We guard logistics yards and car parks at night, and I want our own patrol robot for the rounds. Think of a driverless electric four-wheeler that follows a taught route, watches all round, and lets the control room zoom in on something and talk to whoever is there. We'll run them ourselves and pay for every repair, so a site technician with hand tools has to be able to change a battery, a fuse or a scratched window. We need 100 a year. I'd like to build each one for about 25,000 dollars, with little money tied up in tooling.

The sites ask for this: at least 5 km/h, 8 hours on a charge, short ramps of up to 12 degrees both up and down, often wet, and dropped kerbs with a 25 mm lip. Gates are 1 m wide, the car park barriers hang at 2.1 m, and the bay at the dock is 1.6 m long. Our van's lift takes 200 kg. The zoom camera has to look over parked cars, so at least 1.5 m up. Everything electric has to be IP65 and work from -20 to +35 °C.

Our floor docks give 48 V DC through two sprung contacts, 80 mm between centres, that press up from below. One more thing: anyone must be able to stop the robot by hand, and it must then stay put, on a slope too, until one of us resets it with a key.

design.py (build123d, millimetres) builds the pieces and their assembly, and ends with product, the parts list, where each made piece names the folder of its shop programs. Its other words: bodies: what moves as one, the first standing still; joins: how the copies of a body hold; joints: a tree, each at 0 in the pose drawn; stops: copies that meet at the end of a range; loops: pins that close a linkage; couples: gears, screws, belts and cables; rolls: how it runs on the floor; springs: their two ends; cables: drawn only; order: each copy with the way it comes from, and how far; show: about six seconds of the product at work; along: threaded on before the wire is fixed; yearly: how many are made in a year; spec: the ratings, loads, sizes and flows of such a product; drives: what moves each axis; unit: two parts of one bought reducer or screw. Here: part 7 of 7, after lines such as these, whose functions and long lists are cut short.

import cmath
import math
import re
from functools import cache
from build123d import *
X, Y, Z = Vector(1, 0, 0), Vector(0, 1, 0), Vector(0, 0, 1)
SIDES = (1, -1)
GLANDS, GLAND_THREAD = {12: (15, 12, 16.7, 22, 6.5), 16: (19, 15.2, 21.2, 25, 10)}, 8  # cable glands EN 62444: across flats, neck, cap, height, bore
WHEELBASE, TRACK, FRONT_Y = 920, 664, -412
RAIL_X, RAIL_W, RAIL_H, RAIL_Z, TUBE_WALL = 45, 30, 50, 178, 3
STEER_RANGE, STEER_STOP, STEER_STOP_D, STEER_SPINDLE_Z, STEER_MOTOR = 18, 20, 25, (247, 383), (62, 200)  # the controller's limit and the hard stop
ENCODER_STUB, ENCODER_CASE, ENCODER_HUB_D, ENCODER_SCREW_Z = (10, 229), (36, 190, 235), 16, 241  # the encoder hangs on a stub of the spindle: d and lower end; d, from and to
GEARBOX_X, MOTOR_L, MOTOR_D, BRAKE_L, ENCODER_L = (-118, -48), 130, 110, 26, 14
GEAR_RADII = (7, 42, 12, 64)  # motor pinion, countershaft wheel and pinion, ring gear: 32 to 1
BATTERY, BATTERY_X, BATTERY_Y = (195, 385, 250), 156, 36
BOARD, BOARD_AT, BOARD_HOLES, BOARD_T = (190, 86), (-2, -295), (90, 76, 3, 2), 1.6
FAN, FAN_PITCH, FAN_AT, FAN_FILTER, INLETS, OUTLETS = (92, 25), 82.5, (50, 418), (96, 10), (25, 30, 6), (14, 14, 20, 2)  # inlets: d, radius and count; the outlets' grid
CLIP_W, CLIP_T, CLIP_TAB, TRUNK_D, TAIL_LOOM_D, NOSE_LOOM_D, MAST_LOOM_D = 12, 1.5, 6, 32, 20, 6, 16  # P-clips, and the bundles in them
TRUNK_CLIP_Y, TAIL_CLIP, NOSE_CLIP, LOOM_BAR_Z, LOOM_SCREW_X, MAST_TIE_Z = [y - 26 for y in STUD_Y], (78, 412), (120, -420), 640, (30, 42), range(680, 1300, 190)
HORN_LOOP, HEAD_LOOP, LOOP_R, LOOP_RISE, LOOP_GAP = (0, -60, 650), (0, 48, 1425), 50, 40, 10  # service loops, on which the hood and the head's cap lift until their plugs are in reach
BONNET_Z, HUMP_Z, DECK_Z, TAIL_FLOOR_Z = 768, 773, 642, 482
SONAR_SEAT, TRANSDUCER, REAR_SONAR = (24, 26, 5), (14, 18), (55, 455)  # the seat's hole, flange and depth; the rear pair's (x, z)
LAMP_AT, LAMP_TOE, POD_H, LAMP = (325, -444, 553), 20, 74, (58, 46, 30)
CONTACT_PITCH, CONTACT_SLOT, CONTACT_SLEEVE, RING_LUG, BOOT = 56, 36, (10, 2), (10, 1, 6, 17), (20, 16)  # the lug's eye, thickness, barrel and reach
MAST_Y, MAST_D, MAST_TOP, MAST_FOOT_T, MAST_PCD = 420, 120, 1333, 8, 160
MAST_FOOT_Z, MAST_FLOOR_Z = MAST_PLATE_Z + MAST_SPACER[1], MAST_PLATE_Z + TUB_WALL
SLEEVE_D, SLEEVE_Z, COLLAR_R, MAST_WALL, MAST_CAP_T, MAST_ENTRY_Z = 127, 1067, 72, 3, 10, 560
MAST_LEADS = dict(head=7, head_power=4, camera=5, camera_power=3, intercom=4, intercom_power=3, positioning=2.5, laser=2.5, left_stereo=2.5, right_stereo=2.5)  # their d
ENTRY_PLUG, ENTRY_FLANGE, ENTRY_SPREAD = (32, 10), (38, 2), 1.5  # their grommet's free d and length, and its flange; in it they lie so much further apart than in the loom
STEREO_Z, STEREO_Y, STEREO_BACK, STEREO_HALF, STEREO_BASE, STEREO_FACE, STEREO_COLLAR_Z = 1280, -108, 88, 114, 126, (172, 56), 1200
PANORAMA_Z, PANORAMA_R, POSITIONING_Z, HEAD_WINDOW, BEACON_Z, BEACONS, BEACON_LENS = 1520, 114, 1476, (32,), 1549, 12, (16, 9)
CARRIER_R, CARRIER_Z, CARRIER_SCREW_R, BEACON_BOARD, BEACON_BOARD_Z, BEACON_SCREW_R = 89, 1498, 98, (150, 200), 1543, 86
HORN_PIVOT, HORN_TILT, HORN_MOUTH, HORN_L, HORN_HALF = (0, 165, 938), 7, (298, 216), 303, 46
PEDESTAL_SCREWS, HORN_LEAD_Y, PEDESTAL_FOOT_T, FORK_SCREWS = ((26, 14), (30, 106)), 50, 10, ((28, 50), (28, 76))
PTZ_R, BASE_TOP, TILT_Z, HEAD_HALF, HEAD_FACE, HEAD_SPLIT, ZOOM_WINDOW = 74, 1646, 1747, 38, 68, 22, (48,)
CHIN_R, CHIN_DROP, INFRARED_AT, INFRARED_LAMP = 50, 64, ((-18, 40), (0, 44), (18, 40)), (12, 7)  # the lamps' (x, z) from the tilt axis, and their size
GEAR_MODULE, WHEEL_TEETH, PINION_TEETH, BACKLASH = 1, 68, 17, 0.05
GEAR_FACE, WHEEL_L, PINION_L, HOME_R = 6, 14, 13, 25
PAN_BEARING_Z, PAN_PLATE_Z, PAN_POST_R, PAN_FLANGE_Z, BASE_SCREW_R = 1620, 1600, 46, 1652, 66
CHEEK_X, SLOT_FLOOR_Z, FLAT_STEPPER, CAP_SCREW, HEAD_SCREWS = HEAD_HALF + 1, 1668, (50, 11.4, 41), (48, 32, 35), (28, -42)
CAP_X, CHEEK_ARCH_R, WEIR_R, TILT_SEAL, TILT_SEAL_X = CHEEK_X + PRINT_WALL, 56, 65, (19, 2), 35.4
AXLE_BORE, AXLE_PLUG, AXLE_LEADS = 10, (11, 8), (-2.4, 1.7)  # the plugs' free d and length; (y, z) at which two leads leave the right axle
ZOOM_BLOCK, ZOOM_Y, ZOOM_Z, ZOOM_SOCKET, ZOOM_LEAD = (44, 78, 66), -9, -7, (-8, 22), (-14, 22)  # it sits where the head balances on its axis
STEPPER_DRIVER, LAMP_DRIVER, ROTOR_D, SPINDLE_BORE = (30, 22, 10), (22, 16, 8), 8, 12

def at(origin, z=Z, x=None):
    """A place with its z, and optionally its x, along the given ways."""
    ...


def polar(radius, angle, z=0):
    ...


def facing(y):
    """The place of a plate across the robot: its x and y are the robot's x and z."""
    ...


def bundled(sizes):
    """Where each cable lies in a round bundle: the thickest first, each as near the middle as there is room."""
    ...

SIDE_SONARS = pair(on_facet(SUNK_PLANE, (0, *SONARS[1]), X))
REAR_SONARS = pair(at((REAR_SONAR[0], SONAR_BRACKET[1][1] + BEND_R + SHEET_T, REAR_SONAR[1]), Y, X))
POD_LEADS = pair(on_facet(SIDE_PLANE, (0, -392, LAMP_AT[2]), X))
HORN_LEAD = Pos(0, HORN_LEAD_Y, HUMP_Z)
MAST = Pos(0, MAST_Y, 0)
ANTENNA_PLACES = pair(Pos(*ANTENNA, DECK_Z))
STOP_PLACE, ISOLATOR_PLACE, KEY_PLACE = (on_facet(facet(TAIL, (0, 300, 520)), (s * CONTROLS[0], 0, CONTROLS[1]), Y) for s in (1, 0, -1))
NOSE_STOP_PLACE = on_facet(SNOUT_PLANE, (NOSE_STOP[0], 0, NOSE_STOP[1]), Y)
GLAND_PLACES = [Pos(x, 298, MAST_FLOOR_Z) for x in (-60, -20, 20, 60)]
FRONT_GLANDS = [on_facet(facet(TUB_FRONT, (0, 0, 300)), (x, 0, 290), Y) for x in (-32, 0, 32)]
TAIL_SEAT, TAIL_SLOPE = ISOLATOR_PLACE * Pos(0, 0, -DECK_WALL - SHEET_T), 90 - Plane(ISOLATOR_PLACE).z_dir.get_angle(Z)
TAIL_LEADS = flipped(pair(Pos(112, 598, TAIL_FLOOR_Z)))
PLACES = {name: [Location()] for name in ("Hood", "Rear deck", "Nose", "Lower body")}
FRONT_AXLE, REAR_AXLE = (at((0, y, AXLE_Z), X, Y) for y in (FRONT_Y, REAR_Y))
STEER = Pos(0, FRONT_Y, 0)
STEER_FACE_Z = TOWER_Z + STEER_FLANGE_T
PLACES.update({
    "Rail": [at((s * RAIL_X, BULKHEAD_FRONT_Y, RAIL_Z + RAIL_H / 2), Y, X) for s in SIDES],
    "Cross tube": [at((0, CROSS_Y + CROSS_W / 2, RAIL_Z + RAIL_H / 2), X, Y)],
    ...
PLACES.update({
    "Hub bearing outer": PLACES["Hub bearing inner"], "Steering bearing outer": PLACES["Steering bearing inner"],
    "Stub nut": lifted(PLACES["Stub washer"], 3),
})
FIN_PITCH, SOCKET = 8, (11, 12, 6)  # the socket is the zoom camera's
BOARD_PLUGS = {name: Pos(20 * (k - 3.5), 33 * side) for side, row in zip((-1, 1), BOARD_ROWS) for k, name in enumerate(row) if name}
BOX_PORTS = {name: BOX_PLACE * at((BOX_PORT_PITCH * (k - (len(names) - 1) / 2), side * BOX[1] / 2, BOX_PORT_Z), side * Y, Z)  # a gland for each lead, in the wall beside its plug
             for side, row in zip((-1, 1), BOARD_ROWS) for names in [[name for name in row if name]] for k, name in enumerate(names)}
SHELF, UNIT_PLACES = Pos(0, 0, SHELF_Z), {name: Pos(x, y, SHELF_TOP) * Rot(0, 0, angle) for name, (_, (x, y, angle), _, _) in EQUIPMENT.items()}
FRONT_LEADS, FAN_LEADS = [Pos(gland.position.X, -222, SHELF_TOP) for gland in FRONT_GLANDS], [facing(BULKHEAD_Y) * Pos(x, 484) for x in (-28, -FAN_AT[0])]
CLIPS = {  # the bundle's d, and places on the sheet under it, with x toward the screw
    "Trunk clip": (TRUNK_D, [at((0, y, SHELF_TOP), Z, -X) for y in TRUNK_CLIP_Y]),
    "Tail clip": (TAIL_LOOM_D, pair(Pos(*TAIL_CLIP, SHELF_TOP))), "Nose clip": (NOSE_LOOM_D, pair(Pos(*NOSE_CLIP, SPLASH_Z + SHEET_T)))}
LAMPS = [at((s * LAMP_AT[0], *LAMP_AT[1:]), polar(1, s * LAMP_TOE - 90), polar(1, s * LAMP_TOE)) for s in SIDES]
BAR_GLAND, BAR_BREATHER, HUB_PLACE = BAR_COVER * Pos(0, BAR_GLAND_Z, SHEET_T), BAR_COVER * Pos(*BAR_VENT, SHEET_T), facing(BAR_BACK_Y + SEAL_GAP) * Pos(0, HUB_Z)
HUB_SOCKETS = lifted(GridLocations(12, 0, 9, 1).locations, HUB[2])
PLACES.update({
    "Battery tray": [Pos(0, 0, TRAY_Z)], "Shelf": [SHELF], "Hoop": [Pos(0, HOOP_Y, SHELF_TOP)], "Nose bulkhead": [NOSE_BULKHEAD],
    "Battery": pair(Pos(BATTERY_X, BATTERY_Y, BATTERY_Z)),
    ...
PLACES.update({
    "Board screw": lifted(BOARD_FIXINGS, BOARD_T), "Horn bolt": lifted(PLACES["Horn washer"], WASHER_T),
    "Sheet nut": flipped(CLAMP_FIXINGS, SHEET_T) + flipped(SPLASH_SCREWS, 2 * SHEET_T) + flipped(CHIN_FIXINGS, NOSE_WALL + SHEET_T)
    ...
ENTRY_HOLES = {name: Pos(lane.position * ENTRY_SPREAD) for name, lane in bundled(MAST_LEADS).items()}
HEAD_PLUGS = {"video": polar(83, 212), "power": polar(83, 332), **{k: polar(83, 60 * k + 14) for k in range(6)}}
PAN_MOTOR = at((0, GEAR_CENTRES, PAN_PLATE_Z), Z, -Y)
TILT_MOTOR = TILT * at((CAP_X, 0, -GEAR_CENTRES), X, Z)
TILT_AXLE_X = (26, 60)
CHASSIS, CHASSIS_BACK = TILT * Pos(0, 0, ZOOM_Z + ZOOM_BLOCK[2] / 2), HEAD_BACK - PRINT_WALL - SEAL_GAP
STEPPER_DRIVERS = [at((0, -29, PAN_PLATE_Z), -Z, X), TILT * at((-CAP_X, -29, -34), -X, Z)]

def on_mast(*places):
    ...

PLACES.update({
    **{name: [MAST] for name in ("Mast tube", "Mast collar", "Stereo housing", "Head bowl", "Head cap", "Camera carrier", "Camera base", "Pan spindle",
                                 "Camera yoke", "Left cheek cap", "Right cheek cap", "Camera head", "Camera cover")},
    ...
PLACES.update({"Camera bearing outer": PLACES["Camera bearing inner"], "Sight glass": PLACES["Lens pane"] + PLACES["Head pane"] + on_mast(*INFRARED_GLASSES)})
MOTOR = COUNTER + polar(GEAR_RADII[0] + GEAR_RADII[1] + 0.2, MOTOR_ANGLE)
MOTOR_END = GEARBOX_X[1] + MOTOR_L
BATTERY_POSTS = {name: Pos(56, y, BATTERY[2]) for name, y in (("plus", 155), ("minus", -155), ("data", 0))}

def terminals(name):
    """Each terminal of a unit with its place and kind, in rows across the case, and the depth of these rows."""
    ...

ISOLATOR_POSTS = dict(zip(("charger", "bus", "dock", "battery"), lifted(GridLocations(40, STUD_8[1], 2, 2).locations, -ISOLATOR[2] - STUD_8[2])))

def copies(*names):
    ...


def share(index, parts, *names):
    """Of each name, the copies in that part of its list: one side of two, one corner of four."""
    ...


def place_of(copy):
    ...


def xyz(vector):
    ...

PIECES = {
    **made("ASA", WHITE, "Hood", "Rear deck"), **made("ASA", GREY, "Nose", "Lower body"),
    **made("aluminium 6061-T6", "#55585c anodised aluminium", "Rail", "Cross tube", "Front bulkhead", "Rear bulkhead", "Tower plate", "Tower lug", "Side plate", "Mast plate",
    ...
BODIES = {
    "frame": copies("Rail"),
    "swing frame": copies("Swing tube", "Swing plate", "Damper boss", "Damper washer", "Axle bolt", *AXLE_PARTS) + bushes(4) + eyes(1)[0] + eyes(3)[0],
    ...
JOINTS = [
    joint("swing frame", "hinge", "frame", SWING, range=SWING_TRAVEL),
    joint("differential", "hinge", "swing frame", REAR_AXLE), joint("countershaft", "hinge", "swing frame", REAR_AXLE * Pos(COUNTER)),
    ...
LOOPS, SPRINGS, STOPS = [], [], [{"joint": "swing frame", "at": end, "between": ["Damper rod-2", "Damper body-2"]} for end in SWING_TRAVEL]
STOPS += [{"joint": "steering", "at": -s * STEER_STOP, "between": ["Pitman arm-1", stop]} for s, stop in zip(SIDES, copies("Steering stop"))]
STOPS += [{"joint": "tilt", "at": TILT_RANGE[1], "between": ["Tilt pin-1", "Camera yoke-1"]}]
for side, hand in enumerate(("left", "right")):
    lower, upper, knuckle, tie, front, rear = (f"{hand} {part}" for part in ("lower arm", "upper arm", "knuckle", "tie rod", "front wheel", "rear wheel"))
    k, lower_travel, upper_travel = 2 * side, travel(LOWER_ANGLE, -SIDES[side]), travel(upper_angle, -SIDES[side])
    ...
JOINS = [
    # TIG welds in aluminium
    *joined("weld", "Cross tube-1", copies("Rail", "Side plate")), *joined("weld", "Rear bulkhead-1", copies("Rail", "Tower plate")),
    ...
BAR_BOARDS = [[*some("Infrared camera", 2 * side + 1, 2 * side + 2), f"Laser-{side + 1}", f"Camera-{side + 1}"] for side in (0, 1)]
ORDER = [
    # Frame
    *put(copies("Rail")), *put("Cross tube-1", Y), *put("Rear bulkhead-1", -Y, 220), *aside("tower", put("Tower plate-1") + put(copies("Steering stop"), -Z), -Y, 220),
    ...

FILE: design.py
# Wiring
# 25.6 V: two batteries in series, 80 A main fuse, first pole of the isolator on the tail, fuse block; 16 mm2 on to the contactor, the motor controller and the drive motor (70 A peak).
#   The fuse block has 30 A for the charger and 15 A for the converter, both on 4 mm2, and 2 A for the precharge resistor, which bridges the contactor. All return to the minus bar.
# 48 V 13.5 A: from the dock's plates, by booted ring lugs and the isolator's second pole, to the charger, whose input is dead until docked; the dock limits its own current.
#   With the isolator off, neither the batteries nor the dock feed anything.
# 12 V 14 A: from the converter, which the key switches on, to the distribution board, which has a blade fuse for each plug; only plugs of one rating fit each other's sockets.
#   Board, fuses and plugs lie in a sealed box, which each lead leaves by a gland of its own.
#   5 A: navigation computer with its sensors 42 W, video computer 30 W, amplifier 30 W. 3 A: pan-tilt camera 20 W, through the slip ring's pairs of 2 A ways.
#   2 A: router 8 W, head 9 W (six cameras and the beacon), intercom 2 W, fans 2 x 3 W, safety relay with the contactor's coil 6 W, motor controller's logic 3 W,
#   and, on plugs of their own kind, lamps 2 x 6 W.
# 5 V: from the motor controller to both encoders, from the navigation computer to the inertial sensor, from the stepper drivers to their Hall switches.
# Motor controller, on CAN: drive motor (26 A rated, 70 A peak), its brake (1 A) and encoder; steering motor (5.5 A, 10 A peak) and its encoder.
#   Only the rear wheels are braked: facing down 8 degrees they need a friction of 0.32, which wet grass gives, and at 15 degrees 0.7. So 8 degrees is the limit downhill:
#   the navigation computer refuses routes that descend more steeply, and stops the robot as soon as the inertial sensor reads more.
#   It also refuses routes that cross a ramp or turn on it, where a person's lean could tip the robot.
# The mast and the frame are bonded to the minus bar at one mast bolt.
# Pan-tilt camera: ten of the slip ring's twelve ways carry Ethernet (4), 12 V (2 x 2) and RS-485 (2). On RS-485 the zoom camera commands a driver for each stepper (1 A)
#   and its Hall switch, one under the pan plate and one in the right cheek; its day-night output enables the driver of the three infrared lamps (1 W each).
# Navigation computer, with a socket for each: the bar's hub (six cameras and two lasers), the mast's three cameras and laser, six sonars, satellite antenna, inertial sensor,
#   both batteries' gauges, the safety relay's state, and a contact that switches the lamps.
# Video computer: the six panoramic cameras and the beacon's alarm line through the beacon board, and the amplifier for the horn. Router: both computers, zoom camera, intercom, antennas.
# Stop circuit: there is a stop button on the tail and one on the nose. Their contacts lie in series in each of the safety relay's two channels; its keyed plugs fit nothing else.
#   It opens the contactor, the brake's lead and the controller's stop input,
#   so both motors are dead and the brake's springs apply it. It closes them again only on the key's reset, and only if the contactor's mirror contact shows that this has opened.
# Heat: on the dock the units give 130 W, 45 W of it in the charger. The two fans blow 80 m3/h past the batteries and the shelf, and out under the tail, which warms this air by 5 K.
#   At 35 C the batteries stay under 40 C, the computers' finned cases (0.12 m2) reach 60 C and the charger's (0.14 m2) 65 C.
# Frost: the cells take no charge under 0 C. On the dock each battery's own 100 W pad, behind its thermostat and a cut-out at 40 C, first warms them to 5 C on the charger's current.

def cable(d, *way, colour="black"):
    """A cable bent at three diameters round the corners of its way; a body's name gives the corners after it to that body."""
    body, corners = "frame", []
    for item in way:
        if isinstance(item, str):
            body = item
        else:
            corners.append((body, item.position if isinstance(item, Location) else Vector(item)))
    legs = [b - a for (_, a), (_, b) in zip(corners, corners[1:])]
    room = [leg.length / (2 if 0 < k < len(legs) - 1 else 1) - 0.1 for k, leg in enumerate(legs)]
    through = [(*corners[0], legs[0])]
    for k, (body, corner) in enumerate(corners[1:-1]):
        reach = min(3 * d * math.tan(math.radians(legs[k].get_angle(legs[k + 1])) / 2) + 1, room[k], room[k + 1])
        through += [(body, corner + leg.normalized() * s * reach, leg) for s, leg in ((-1, legs[k]), (1, legs[k + 1]))]
    through.append((*corners[-1], legs[-1]))
    return {"d": d, "finish": f"{colour} rubber", "through": [[body, xyz(point), xyz(leg.normalized())] for body, point, leg in through]}


def on_axis(place, *heights):
    return [place * Pos(0, 0, z) for z in heights]


def terminal(name):
    """Where a cable ends on the shelf, from a name such as "Router.power"."""
    unit, plug = name.split(".")
    if unit.endswith("battery"):
        return (PLACES["Battery"][unit.startswith("Right")] * BATTERY_POSTS[plug] * Pos(0, 0, 8)).position
    if unit == "Board":
        return (PLACES["Distribution board"][0] * BOARD_PLUGS[plug] * Pos(0, 0, BOARD_T)).position
    place, (_, _, high) = terminals(unit)[0][plug]
    return (UNIT_PLACES[unit] * place * Pos(0, 0, high)).position


def riser(name, z, *via):
    """From a terminal up to z, and on at that height."""
    foot = terminal(name)
    return [foot, (foot.X, foot.Y, z), *((x, y, z) for x, y in via)]


def link(d, a, b, z, *via, colour="black"):
    return cable(d, *riser(a, z, *via), *riser(b, z)[::-1], colour=colour)


def out_of_box(name, d):
    """From a plug of the distribution board up and out through its gland, with room for a bend on each side."""
    *_, high, hole = GLANDS[16 if name == "supply" else 12]
    inside, outside = Pos((hole - d) / 3, 0, -GLAND_THREAD - 3.5 * d - 1), Pos(0, 0, high + 3 * d + 1)
    return [terminal(f"Board.{name}"), *((BOX_PORTS[name] * p).position for p in (inside, outside))]


def box_riser(name, d, z, *via):
    """Out of the distribution box, up to z, and on at that height."""
    way = out_of_box(name, d)
    return [*way, (way[-1].X, way[-1].Y, z), *((x, y, z) for x, y in via)]

def box_link(d, name, end, z, *via):
    """Out of the distribution box, and round its lid to a terminal."""
    return cable(d, *out_of_box(name, d), *riser(end, z, *via[::-1])[::-1])


def lead(d, *way, colour="black"):
    """A cable of the loom. Its way is of corners, of runs as (name, first station, last station), and, at its ends, of terminals."""
    return d, way, colour


def loomed(*leads):
    """Lays each lead in a lane of its own through the runs that it shares with others."""
    is_run = lambda item: isinstance(item, tuple) and item[0] in RUNS
    lanes = {run: bundled({k: d for k, (d, way, _) in enumerate(leads) if any(is_run(item) and item[0] == run for item in way)}) for run in RUNS}
    for k, (d, way, colour) in enumerate(leads):
        corners = []
        for item in way:
            corners += [station * lanes[item[0]][k] for station in RUNS[item[0]][item[1]:item[2] + 1]] if is_run(item) else [item]
        for _ in ("start", "end"):
            if isinstance(corners[0], str):
                beside = corners[1].position if isinstance(corners[1], Location) else Vector(corners[1])
                corners[:1] = riser(corners[0], max(beside.Z, terminal(corners[0]).Z + 3 * d + 2))
            corners.reverse()
        yield cable(d, *corners, colour=colour)


def stations(x, *points):
    """Cross sections of a bundle that runs along the robot, at (y, z)."""
    return [facing(y) * Pos(x, z) for y, z in points]


def service_loop(place):
    """One slack, rising turn round a place, entered and left on its -y side."""
    return [place * Pos(polar(LOOP_R, 45 * k - 90, LOOP_RISE * k / 8)) for k in range(1, 8)]


def plug_of(board, back):
    """From the plug of a camera or laser, straight back."""
    return on_axis(board, -BOARD_T - 4, -BOARD_T - 4 - back)


def onto_beacon_board(plug, z):
    return on_mast(*on_axis(Pos(HEAD_PLUGS[plug]), z, BEACON_BOARD_Z + BOARD_T))


def into_tub(k):
    """From between the rails through a front gland, and up through the shelf."""
    x, y, _ = FRONT_LEADS[k].position
    return [(11 * (k - 1), -275, RAIL_Z + RAIL_H / 2), *on_axis(FRONT_GLANDS[k], 50, -36), (x, y, 440), (x, y, TRUNK_Z + 8)]


def up_mast(name, start, *way):
    """A lead that enters the mast through its own hole in the grommet."""
    return lead(MAST_LEADS[name], *start, *on_axis(PLACES["Entry grommet"][0] * ENTRY_HOLES[name], 30, -ENTRY_PLUG[1] - 2), *way)


def to_axle(k, x, size):
    """Down through a gland in the mast plate, and in a slack bow to the drive."""
    return [*on_axis(GLAND_PLACES[k], 90, -100), (x, 320, 290), "swing frame", *(REAR_AXLE * Pos(MOTOR + Vector(-r, 0, x)) for r in (80, size / 2))]


def to_isolator(post):
    return on_axis(TAIL_SEAT * ISOLATOR_POSTS[post], -40, 0)


def in_yoke(*points):
    return on_mast(*(Pos(x, y, z) for x, y, z in points))


def to_zoom_camera(s):
    """From the slip ring up the spindle, along the yoke's floor, up the right cheek, through its axle and round the camera to its socket."""
    (x, y), axle, under, off = ZOOM_SOCKET, -TILT_AXLE_X[0] + 2, TILT_Z + ZOOM_Z - (ZOOM_BLOCK[2] + SOCKET[2]) / 2, s * AXLE_LEADS[1]
    return ["pan", *in_yoke((0, off, PAN_PLATE_Z + 14), (0, off, YOKE_WAY_Z), (-66, off, YOKE_WAY_Z), (-66, off, TILT_Z + off)),
            "tilt", *in_yoke((axle, AXLE_LEADS[0], TILT_Z + off), (axle, y + 18, TILT_Z + off), (x + 2 * s, y + 19, under), (x + 2 * s, y + SOCKET[1] / 2, under))]


def to_pan_driver(x, drop):
    return on_axis(MAST * STEPPER_DRIVERS[0] * Pos(x, 0), drop, STEPPER_DRIVER[2])


def to_tilt_driver(y, z, pin):
    """Out of the yoke's cable way into the right cheek, and up to the driver's lower edge."""
    edge = STEPPER_DRIVERS[1].position + Vector(-STEPPER_DRIVER[2] / 2, pin, -STEPPER_DRIVER[0] / 2)
    return in_yoke((-CAP_X - 14, y, z), (edge.X, edge.Y, z + 8), edge)


def to_slip_ring(x, y):
    return on_mast(*on_axis(Pos(x, y, PAN_PLATE_Z), -52, -26))


YOKE_WAY_Z, EARTH_WAY = SLOT_FLOOR_Z - 8.5, [PLACES["Mast bolt"][4].position + Vector(0, -y, 2.5) for y in (28, 6.5)]
TRUNK_Z, TAIL_Z, NOSE_Z = (places[0].position.Z + CLIP_T + d / 2 for d, places in CLIPS.values())
TRUNK_WAY = ((TRUNK_CLIP_Y[0] - 18, TRUNK_Z), (TRUNK_CLIP_Y[1] + 18, TRUNK_Z), (TRUNK_CLIP_Y[2] + 30, TRUNK_Z), (272, MAST_ENTRY_Z + 12))
RUNS = {
    "trunk": stations(0, (-232, 596), *TRUNK_WAY),
    "mast": [MAST * at((0, 0, MAST_ENTRY_Z), -Y - Z, X), *(MAST * at((0, 0, z), -Z, X) for z in (MAST_TIE_Z[1] + 10, MAST_TIE_Z[-1] + 10, 1400))],
    **{f"{hand} tail": stations(s * TAIL_CLIP[0], (335, 580), (TAIL_CLIP[1] - 26, TAIL_Z), (TAIL_CLIP[1] + 50, TAIL_Z)) for s, hand in zip(SIDES, ("left", "right"))},
    **{f"{hand} nose": stations(s * NOSE_CLIP[0], (-375, 585), (NOSE_CLIP[1] + 26, NOSE_Z), (NOSE_CLIP[1] - 22, NOSE_Z)) for s, hand in zip(SIDES, ("left", "right"))},
}
TRUNK, HALF_TRUNK, LOW_TRUNK, LEFT_TAIL, RIGHT_TAIL = ("trunk", 0, 4), ("trunk", 0, 2), ("trunk", 1, 4), ("left tail", 0, 2), ("right tail", 0, 2)
TO_INTERCOM, TO_STEREO, TO_HEAD = (("mast", 0, last) for last in (1, 2, 3))
DOCK_WAYS = [[*(PLACES["Ring lug"][side] * Pos(0, RING_LUG[3] + y, RING_LUG[2] / 2) for y in (0, 24)), (11 * s, -368, 162), (11 * s, -350, RAIL_Z + RAIL_H / 2), *into_tub(1 + s)] for side, s in enumerate(SIDES)]
CABLES = [
    # Short links between neighbours
    link(8, "Left battery.minus", "Right battery.plus", 570, colour="red"), link(8, "Left battery.plus", "Main fuse.in", 568, colour="red"), link(8, "Right battery.minus", "Minus bar.battery", 556),
    link(8, "Fuse block.contactor", "Contactor.in", 596, colour="red"), link(8, "Contactor.out", "Motor controller.plus", 606, (40, 330), (-60, 330), colour="red"), link(8, "Minus bar.controller", "Motor controller.minus", 574),
    link(5, "Fuse block.charger", "Charger.plus", 584, colour="red"), link(5, "Minus bar.charger", "Charger.minus", 590, (160, 282)),
    link(4, "Fuse block.precharge", "Precharge resistor.in", 560, colour="red"), link(4, "Precharge resistor.out", "Motor controller.precharge", 566, (-31, 250), colour="red"),
    box_link(7, "supply", "Converter.out", 630, (-45, -175)), box_link(4, "relay", "Safety relay.power", 575),
    link(4, "Safety relay.status", "Navigation computer.status", 580), box_link(3, "lights", "Navigation computer.lights", 576, (108, -375)),
    box_link(5, "navigation", "Navigation computer.power", 595, (115, -390)), box_link(5, "video", "Video computer.power", 583, (-150, -390)),
    box_link(4, "router", "Router.power", 556, (110, -212), (215, -226)), cable(4, *box_riser("amplifier", 4, 618, (-125, -360)), *riser("Amplifier.power", 618)[::-1]),
    link(5, "Router.navigation", "Navigation computer.network", 583), link(5, "Router.video", "Video computer.network", 624, (-130, -226)), link(4, "Video computer.audio", "Amplifier.input", 580),
    link(4, "Navigation computer.inertial", "Inertial sensor.data", 618, (38, -185)),
    cable(4, *riser("Minus bar.earth", 546, tuple(EARTH_WAY[0])[:2]), *EARTH_WAY, colour="green"),
    cable(4, *riser("Navigation computer.satellite", 640, (100, -385)), *on_axis(PLACES["Satellite antenna"][0], -40, 0)),
    cable(4, *riser("Safety relay.nose_stop", 650, (120, -400)), *on_axis(NOSE_STOP_PLACE, -60, -30)),
    cable(6, *riser("Navigation computer.bar", 630, (100, -370)), *on_axis(BAR_GLAND, 70, -42), *on_axis(HUB_PLACE * HUB_SOCKETS[4], 29, 4)),
    *(cable(d, *riser(f"Motor controller.{name}", z), GLAND_PLACES[k] * Pos(0, 0, z - MAST_FLOOR_Z), *to_axle(k, x, size)[1:], colour=colour) for k, d, name, z, x, size, colour in (
        (0, 8, "motor_plus", 576, -26, MOTOR_D, "red"), (1, 8, "motor_minus", 590, 0, MOTOR_D, "black"), (3, 5, "encoder", 616, MOTOR_END + BRAKE_L + 7, 56, "black"))),
    # The horn's lead lies in no clip: unplugged at the amplifier, it comes away with the hood
    cable(5, *riser("Amplifier.horn", HORN_LOOP[2], (LOOP_R, TRUNK_CLIP_Y[0])), *service_loop(Pos(HORN_LOOP) * Rot(0, 0, 90)), HORN_LEAD * Pos(0, 0, -50),
          (0, HORN_LEAD_Y, HORN_PIVOT[2] - 60), (0, HORN_LEAD_Y + 10, HORN_PIVOT[2] - 41)),
    *loomed(
        # Power, drives and dock
        lead(5, "Converter.plus", TRUNK, "Fuse block.converter", colour="red"), lead(5, "Converter.minus", TRUNK, "Minus bar.converter"),
        lead(8, "Main fuse.out", (-30, 260, 590), RIGHT_TAIL, *to_isolator("battery"), colour="red"), lead(8, "Fuse block.isolator", LEFT_TAIL, *to_isolator("bus"), colour="red"),
        lead(5, *DOCK_WAYS[0], LOW_TRUNK, RIGHT_TAIL, *to_isolator("dock"), colour="red"), lead(5, "Charger.dock_plus", LEFT_TAIL, *to_isolator("charger"), colour="red"), lead(5, *DOCK_WAYS[1], LOW_TRUNK, "Charger.dock_minus"),
        lead(4, *out_of_box("controller", 4), LOW_TRUNK, "Motor controller.logic"), lead(4, "Navigation computer.can", TRUNK, "Motor controller.can"),
        lead(6, *on_axis(STEER * Pos(0, 0, STEER_FACE_Z + STEER_MOTOR[1]), 0, 65), (-116, -372, 611), (-116, -240, 611), TRUNK, "Motor controller.steering"),
        lead(5, (0, FRONT_Y + ENCODER_CASE[0] / 2, RAIL_Z + RAIL_H / 2), *into_tub(1), LOW_TRUNK, "Motor controller.angle"),
        *(lead(4, f"Navigation computer.{hand}_battery", HALF_TRUNK, (20 * s, BATTERY_Y + 10, 550), f"{hand.capitalize()} battery.data") for s, hand in zip(SIDES, ("left", "right"))),
        # Stop circuit and key
        lead(5, "Safety relay.coil", TRUNK, "Contactor.coil"), lead(4, "Safety relay.drives", TRUNK, "Motor controller.stop"), lead(5, "Safety relay.brake_in", TRUNK, "Motor controller.brake"),
        lead(5, "Safety relay.brake_out", TRUNK, *to_axle(2, MOTOR_END + 16, 88)), lead(5, "Safety relay.stop", TRUNK, LEFT_TAIL, *on_axis(STOP_PLACE, -60, -30)),
        *(lead(3, name, TRUNK, RIGHT_TAIL, *on_axis(KEY_PLACE * Pos(3 * s, 0), -60, -30)) for s, name in zip(SIDES, ("Safety relay.reset", "Converter.enable"))),
        # Sonars and antennas
        *(lead(3, f"Navigation computer.{hand}_{name}", *[round_lid] * (hand == "right"), (f"{hand} nose", 0, 2), *on_axis(sonars[side], -45, -length)) for side, hand in enumerate(("left", "right"))
          for name, sonars, length, round_lid in (("front", PLACES["Front sonar"], TRANSDUCER[1], (106, -362, 585)), ("side", SIDE_SONARS, 20, (111, -368, 585)))),
        *(lead(4.5, f"Navigation computer.{hand}_rear", TRUNK, (f"{hand} tail", 0, 2), *on_axis(grommet, -35, TAIL_FLOOR_Z - REAR_SONAR[1]), *on_axis(sonar, -44, -20))
          for hand, grommet, sonar in zip(("left", "right"), TAIL_LEADS, REAR_SONARS)),
        *(lead(3, f"Router.{name}", TRUNK, tail, *on_axis(place, -50, -14)) for name, tail, place in zip(("mobile", "wifi"), (LEFT_TAIL, RIGHT_TAIL), ANTENNA_PLACES)),
        # Mast and head
        *(up_mast(name, start, TO_HEAD, *on_mast(*(Pos(polar(r, angle, z)) for z in (1480, top))), *onto_beacon_board(plug, top))
          for name, start, r, angle, top, plug in (("head", ["Video computer.head", TRUNK], 28, 212, 1585, "video"),
                                                   ("head_power", [*out_of_box("head", MAST_LEADS["head_power"]), LOW_TRUNK], 40, 332, 1580, "power"))),
        *(up_mast(name, start, TO_HEAD, *service_loop(MAST * Pos(HEAD_LOOP) * Pos(0, 0, z)), *to_slip_ring(x, -3))
          for name, start, x, z in (("camera", ["Router.camera", TRUNK], 3, 0), ("camera_power", [*out_of_box("camera", MAST_LEADS["camera_power"]), LOW_TRUNK], -3, LOOP_GAP))),
        *(up_mast(name, start, TO_INTERCOM, *on_axis(PLACES["Intercom"][0] * Pos(x, 0), -70, -BOARD_T))
          for name, start, x in (("intercom", ["Router.intercom", TRUNK], 4), ("intercom_power", [*out_of_box("intercom", MAST_LEADS["intercom_power"]), LOW_TRUNK], -4))),
        up_mast("positioning", ["Navigation computer.positioning", TRUNK], TO_HEAD, *plug_of(PLACES["Camera"][2], 50)[::-1]),
        up_mast("laser", ["Navigation computer.laser", TRUNK], TO_STEREO, *plug_of(PLACES["Laser"][2], 60)[::-1]),
        *(up_mast(f"{hand}_stereo", [f"Navigation computer.{hand}_stereo", TRUNK], TO_STEREO, *((8.5 * s, MAST_Y - y, STEREO_Z) for y in (20, 69)), *plug_of(board, 9)[::-1])
          for s, hand, board in zip(SIDES, ("left", "right"), PLACES["Infrared camera"][4:]))),
    *(cable(2.5, *plug_of(board, 23), board * Pos(0, 52, -29), *onto_beacon_board(k, PANORAMA_Z + 52)) for k, board in enumerate(PLACES["Camera"][3:])),
    cable(3, *to_slip_ring(3, 3)[::-1], *to_pan_driver(4, 52)), cable(3, *on_axis(MAST * PAN_MOTOR * Pos(0, 11), -38, -58), *to_pan_driver(11, 58)),
    cable(1.5, *on_mast(*(Pos(polar(r, 165, z)) for r, z in ((HOME_R + 4, 1618), (50, 1618), (50, PAN_PLATE_Z - 24)))), *to_pan_driver(-8, 24)),
    *(cable(3, *to_zoom_camera(s)) for s in SIDES),
    cable(2.5, "pan", *in_yoke((2.6, 0, PAN_PLATE_Z + 14), (2.6, 0, YOKE_WAY_Z + 3.5)), *to_tilt_driver(0, YOKE_WAY_Z + 3.5, -6)),
    cable(2.5, "pan", MAST * TILT_MOTOR * Pos(-FLAT_STEPPER[0] / 2, -4.8, 8), *in_yoke((CAP_X + 8, 4.8, YOKE_WAY_Z)), *to_tilt_driver(4.8, YOKE_WAY_Z, 6)),
    cable(1.5, "pan", *in_yoke((48, -28.5, TILT_Z + 5), (48, -36, TILT_Z + 5), (48, -36, YOKE_WAY_Z), (48, -4.8, YOKE_WAY_Z)), *to_tilt_driver(-4.8, YOKE_WAY_Z, 0)),
    *(cable(2, "tilt", *on_axis(lamp, 0, -14), PLACES["Lamp driver"][0] * Pos(x / 3, -LAMP_DRIVER[1] / 2, 4)) for lamp, (x, _) in zip(PLACES["Infrared lamp"], INFRARED_AT)),
    cable(2, "tilt", *on_axis(PLACES["Lamp driver"][0], LAMP_DRIVER[2], 16), *on_axis(MAST * CHASSIS * Pos(ZOOM_LEAD), 19, 0)),
]
for side, (s, hand) in enumerate(zip(SIDES, ("left", "right"))):
    inner, outer, laser, lens = (place_of(copy) for copy in BAR_BOARDS[side])
    CABLES += [cable(2.5, *plug_of(board, back), *on_axis(HUB_PLACE * HUB_SOCKETS[4 + s * (k + 1)], reach, 4))
               for k, (board, back, reach) in enumerate(((inner, 20, 24), (lens, 30, 24), (laser, 14, 18), (outer, 12, 13)))]
    CABLES += [cable(3, *box_riser(f"{hand}_lamp", 3, 604, (150 * s, -355)), *on_axis(POD_LEADS[side], -70, 18), *on_axis(LAMPS[side], -LAMP[2] - 16, -LAMP[2] - 2)),
               cable(3, *out_of_box(f"{hand}_fan", 3), *on_axis(FAN_LEADS[side], 24, -14), *(PLACES["Fan"][side] * Pos(0, -s * (FAN[0] / 2 + y), FAN[1] / 2) for y in (16, 0)))]

product = {
    "name": "Outdoor security patrol robot",
    "yearly": 100,
    "pieces": PIECES, "bodies": BODIES, "joins": JOINS, "joints": JOINTS, "loops": LOOPS, "stops": STOPS, "springs": SPRINGS, "cables": CABLES, "order": ORDER,
    "couples": [
        {"follows": "countershaft", "drive": "differential", "ratio": -GEAR_RADII[3] / GEAR_RADII[2], "between": ["Countershaft-1", "Differential-1"], "unit": True},
        {"follows": "drive rotor", "drive": "countershaft", "ratio": -GEAR_RADII[1] / GEAR_RADII[0], "between": ["Drive rotor-1", "Countershaft-1"], "unit": True},
        # The ratio of 1 is that of running straight; in a bend the bevel planets let the two wheels differ
        *({"follows": f"{hand} rear wheel", "drive": "differential", "ratio": 1, "between": [f"{hand.capitalize()} half shaft-1", "Differential-1"], "unit": True} for hand in ("left", "right")),
        *({"follows": f"{axis} rotor", "drive": axis, "ratio": -WHEEL_TEETH / PINION_TEETH, "between": share(k, 2, "Pinion", "Gear wheel")} for k, axis in enumerate(("pan", "tilt"))),
    ],
    "drives": [
        {"joint": "differential", "by": ["Drive motor-1", "Drive rotor-1"], "rated": 54, "peak": 140, "speed": 450, "brake": True},
        {"joint": "steering", "by": ["Steering motor-1", "Steering output-1"], "rated": 30, "peak": 50, "speed": 40},
        {"joint": "pan", "by": ["Pan motor-1", "Pan rotor-1"], "rated": 0.9, "peak": 1.1, "speed": 120},
        {"joint": "tilt", "by": ["Tilt motor-1", "Tilt rotor-1"], "rated": 0.3, "peak": 0.38, "speed": 60},
    ],
    "rolls": {"along": [0, -1, 0], "wheels": [[f"{hand} {end} wheel", f"Tyre-{2 * side + k + 1}"] for side, hand in enumerate(("left", "right")) for k, end in enumerate(("front", "rear"))],
              "driven_by": "left rear wheel"},  # both rear wheels drive
    "show": [{"move": {"differential": 100 * (k + 1), **dict(zip(("left lower arm", "right lower arm", "swing frame", "steering", "pan", "tilt"), pose))}, "seconds": 1.1} for k, pose in enumerate((
        (-8, 0, 0, 0, 0, 0), (0, 8, 0, 0, 40, -10), (0, 0, 4, 0, 90, 10), (0, 0, 0, STEER_RANGE, 130, 30), (0, 0, 0, -STEER_RANGE, -30, 60), (0, 0, 0, 0, 0, 0)))],
    # Intercom, stereo unit and panoramic head share one room with the mast, which its foot and its entry grommet shut; it breathes through a membrane in the bowl.
    # The two made boards are varnished as well; the body's shells and the yoke's cheeks overlap, shed rain and drain, but are not watertight
    "spec": {"size": [800, 1400, 1820], "grams": 181000, "volts": 24, "watts": 700, "ip": 65, "run_hours": 8, "hot": dict.fromkeys(copies("Battery"), 40)},
}
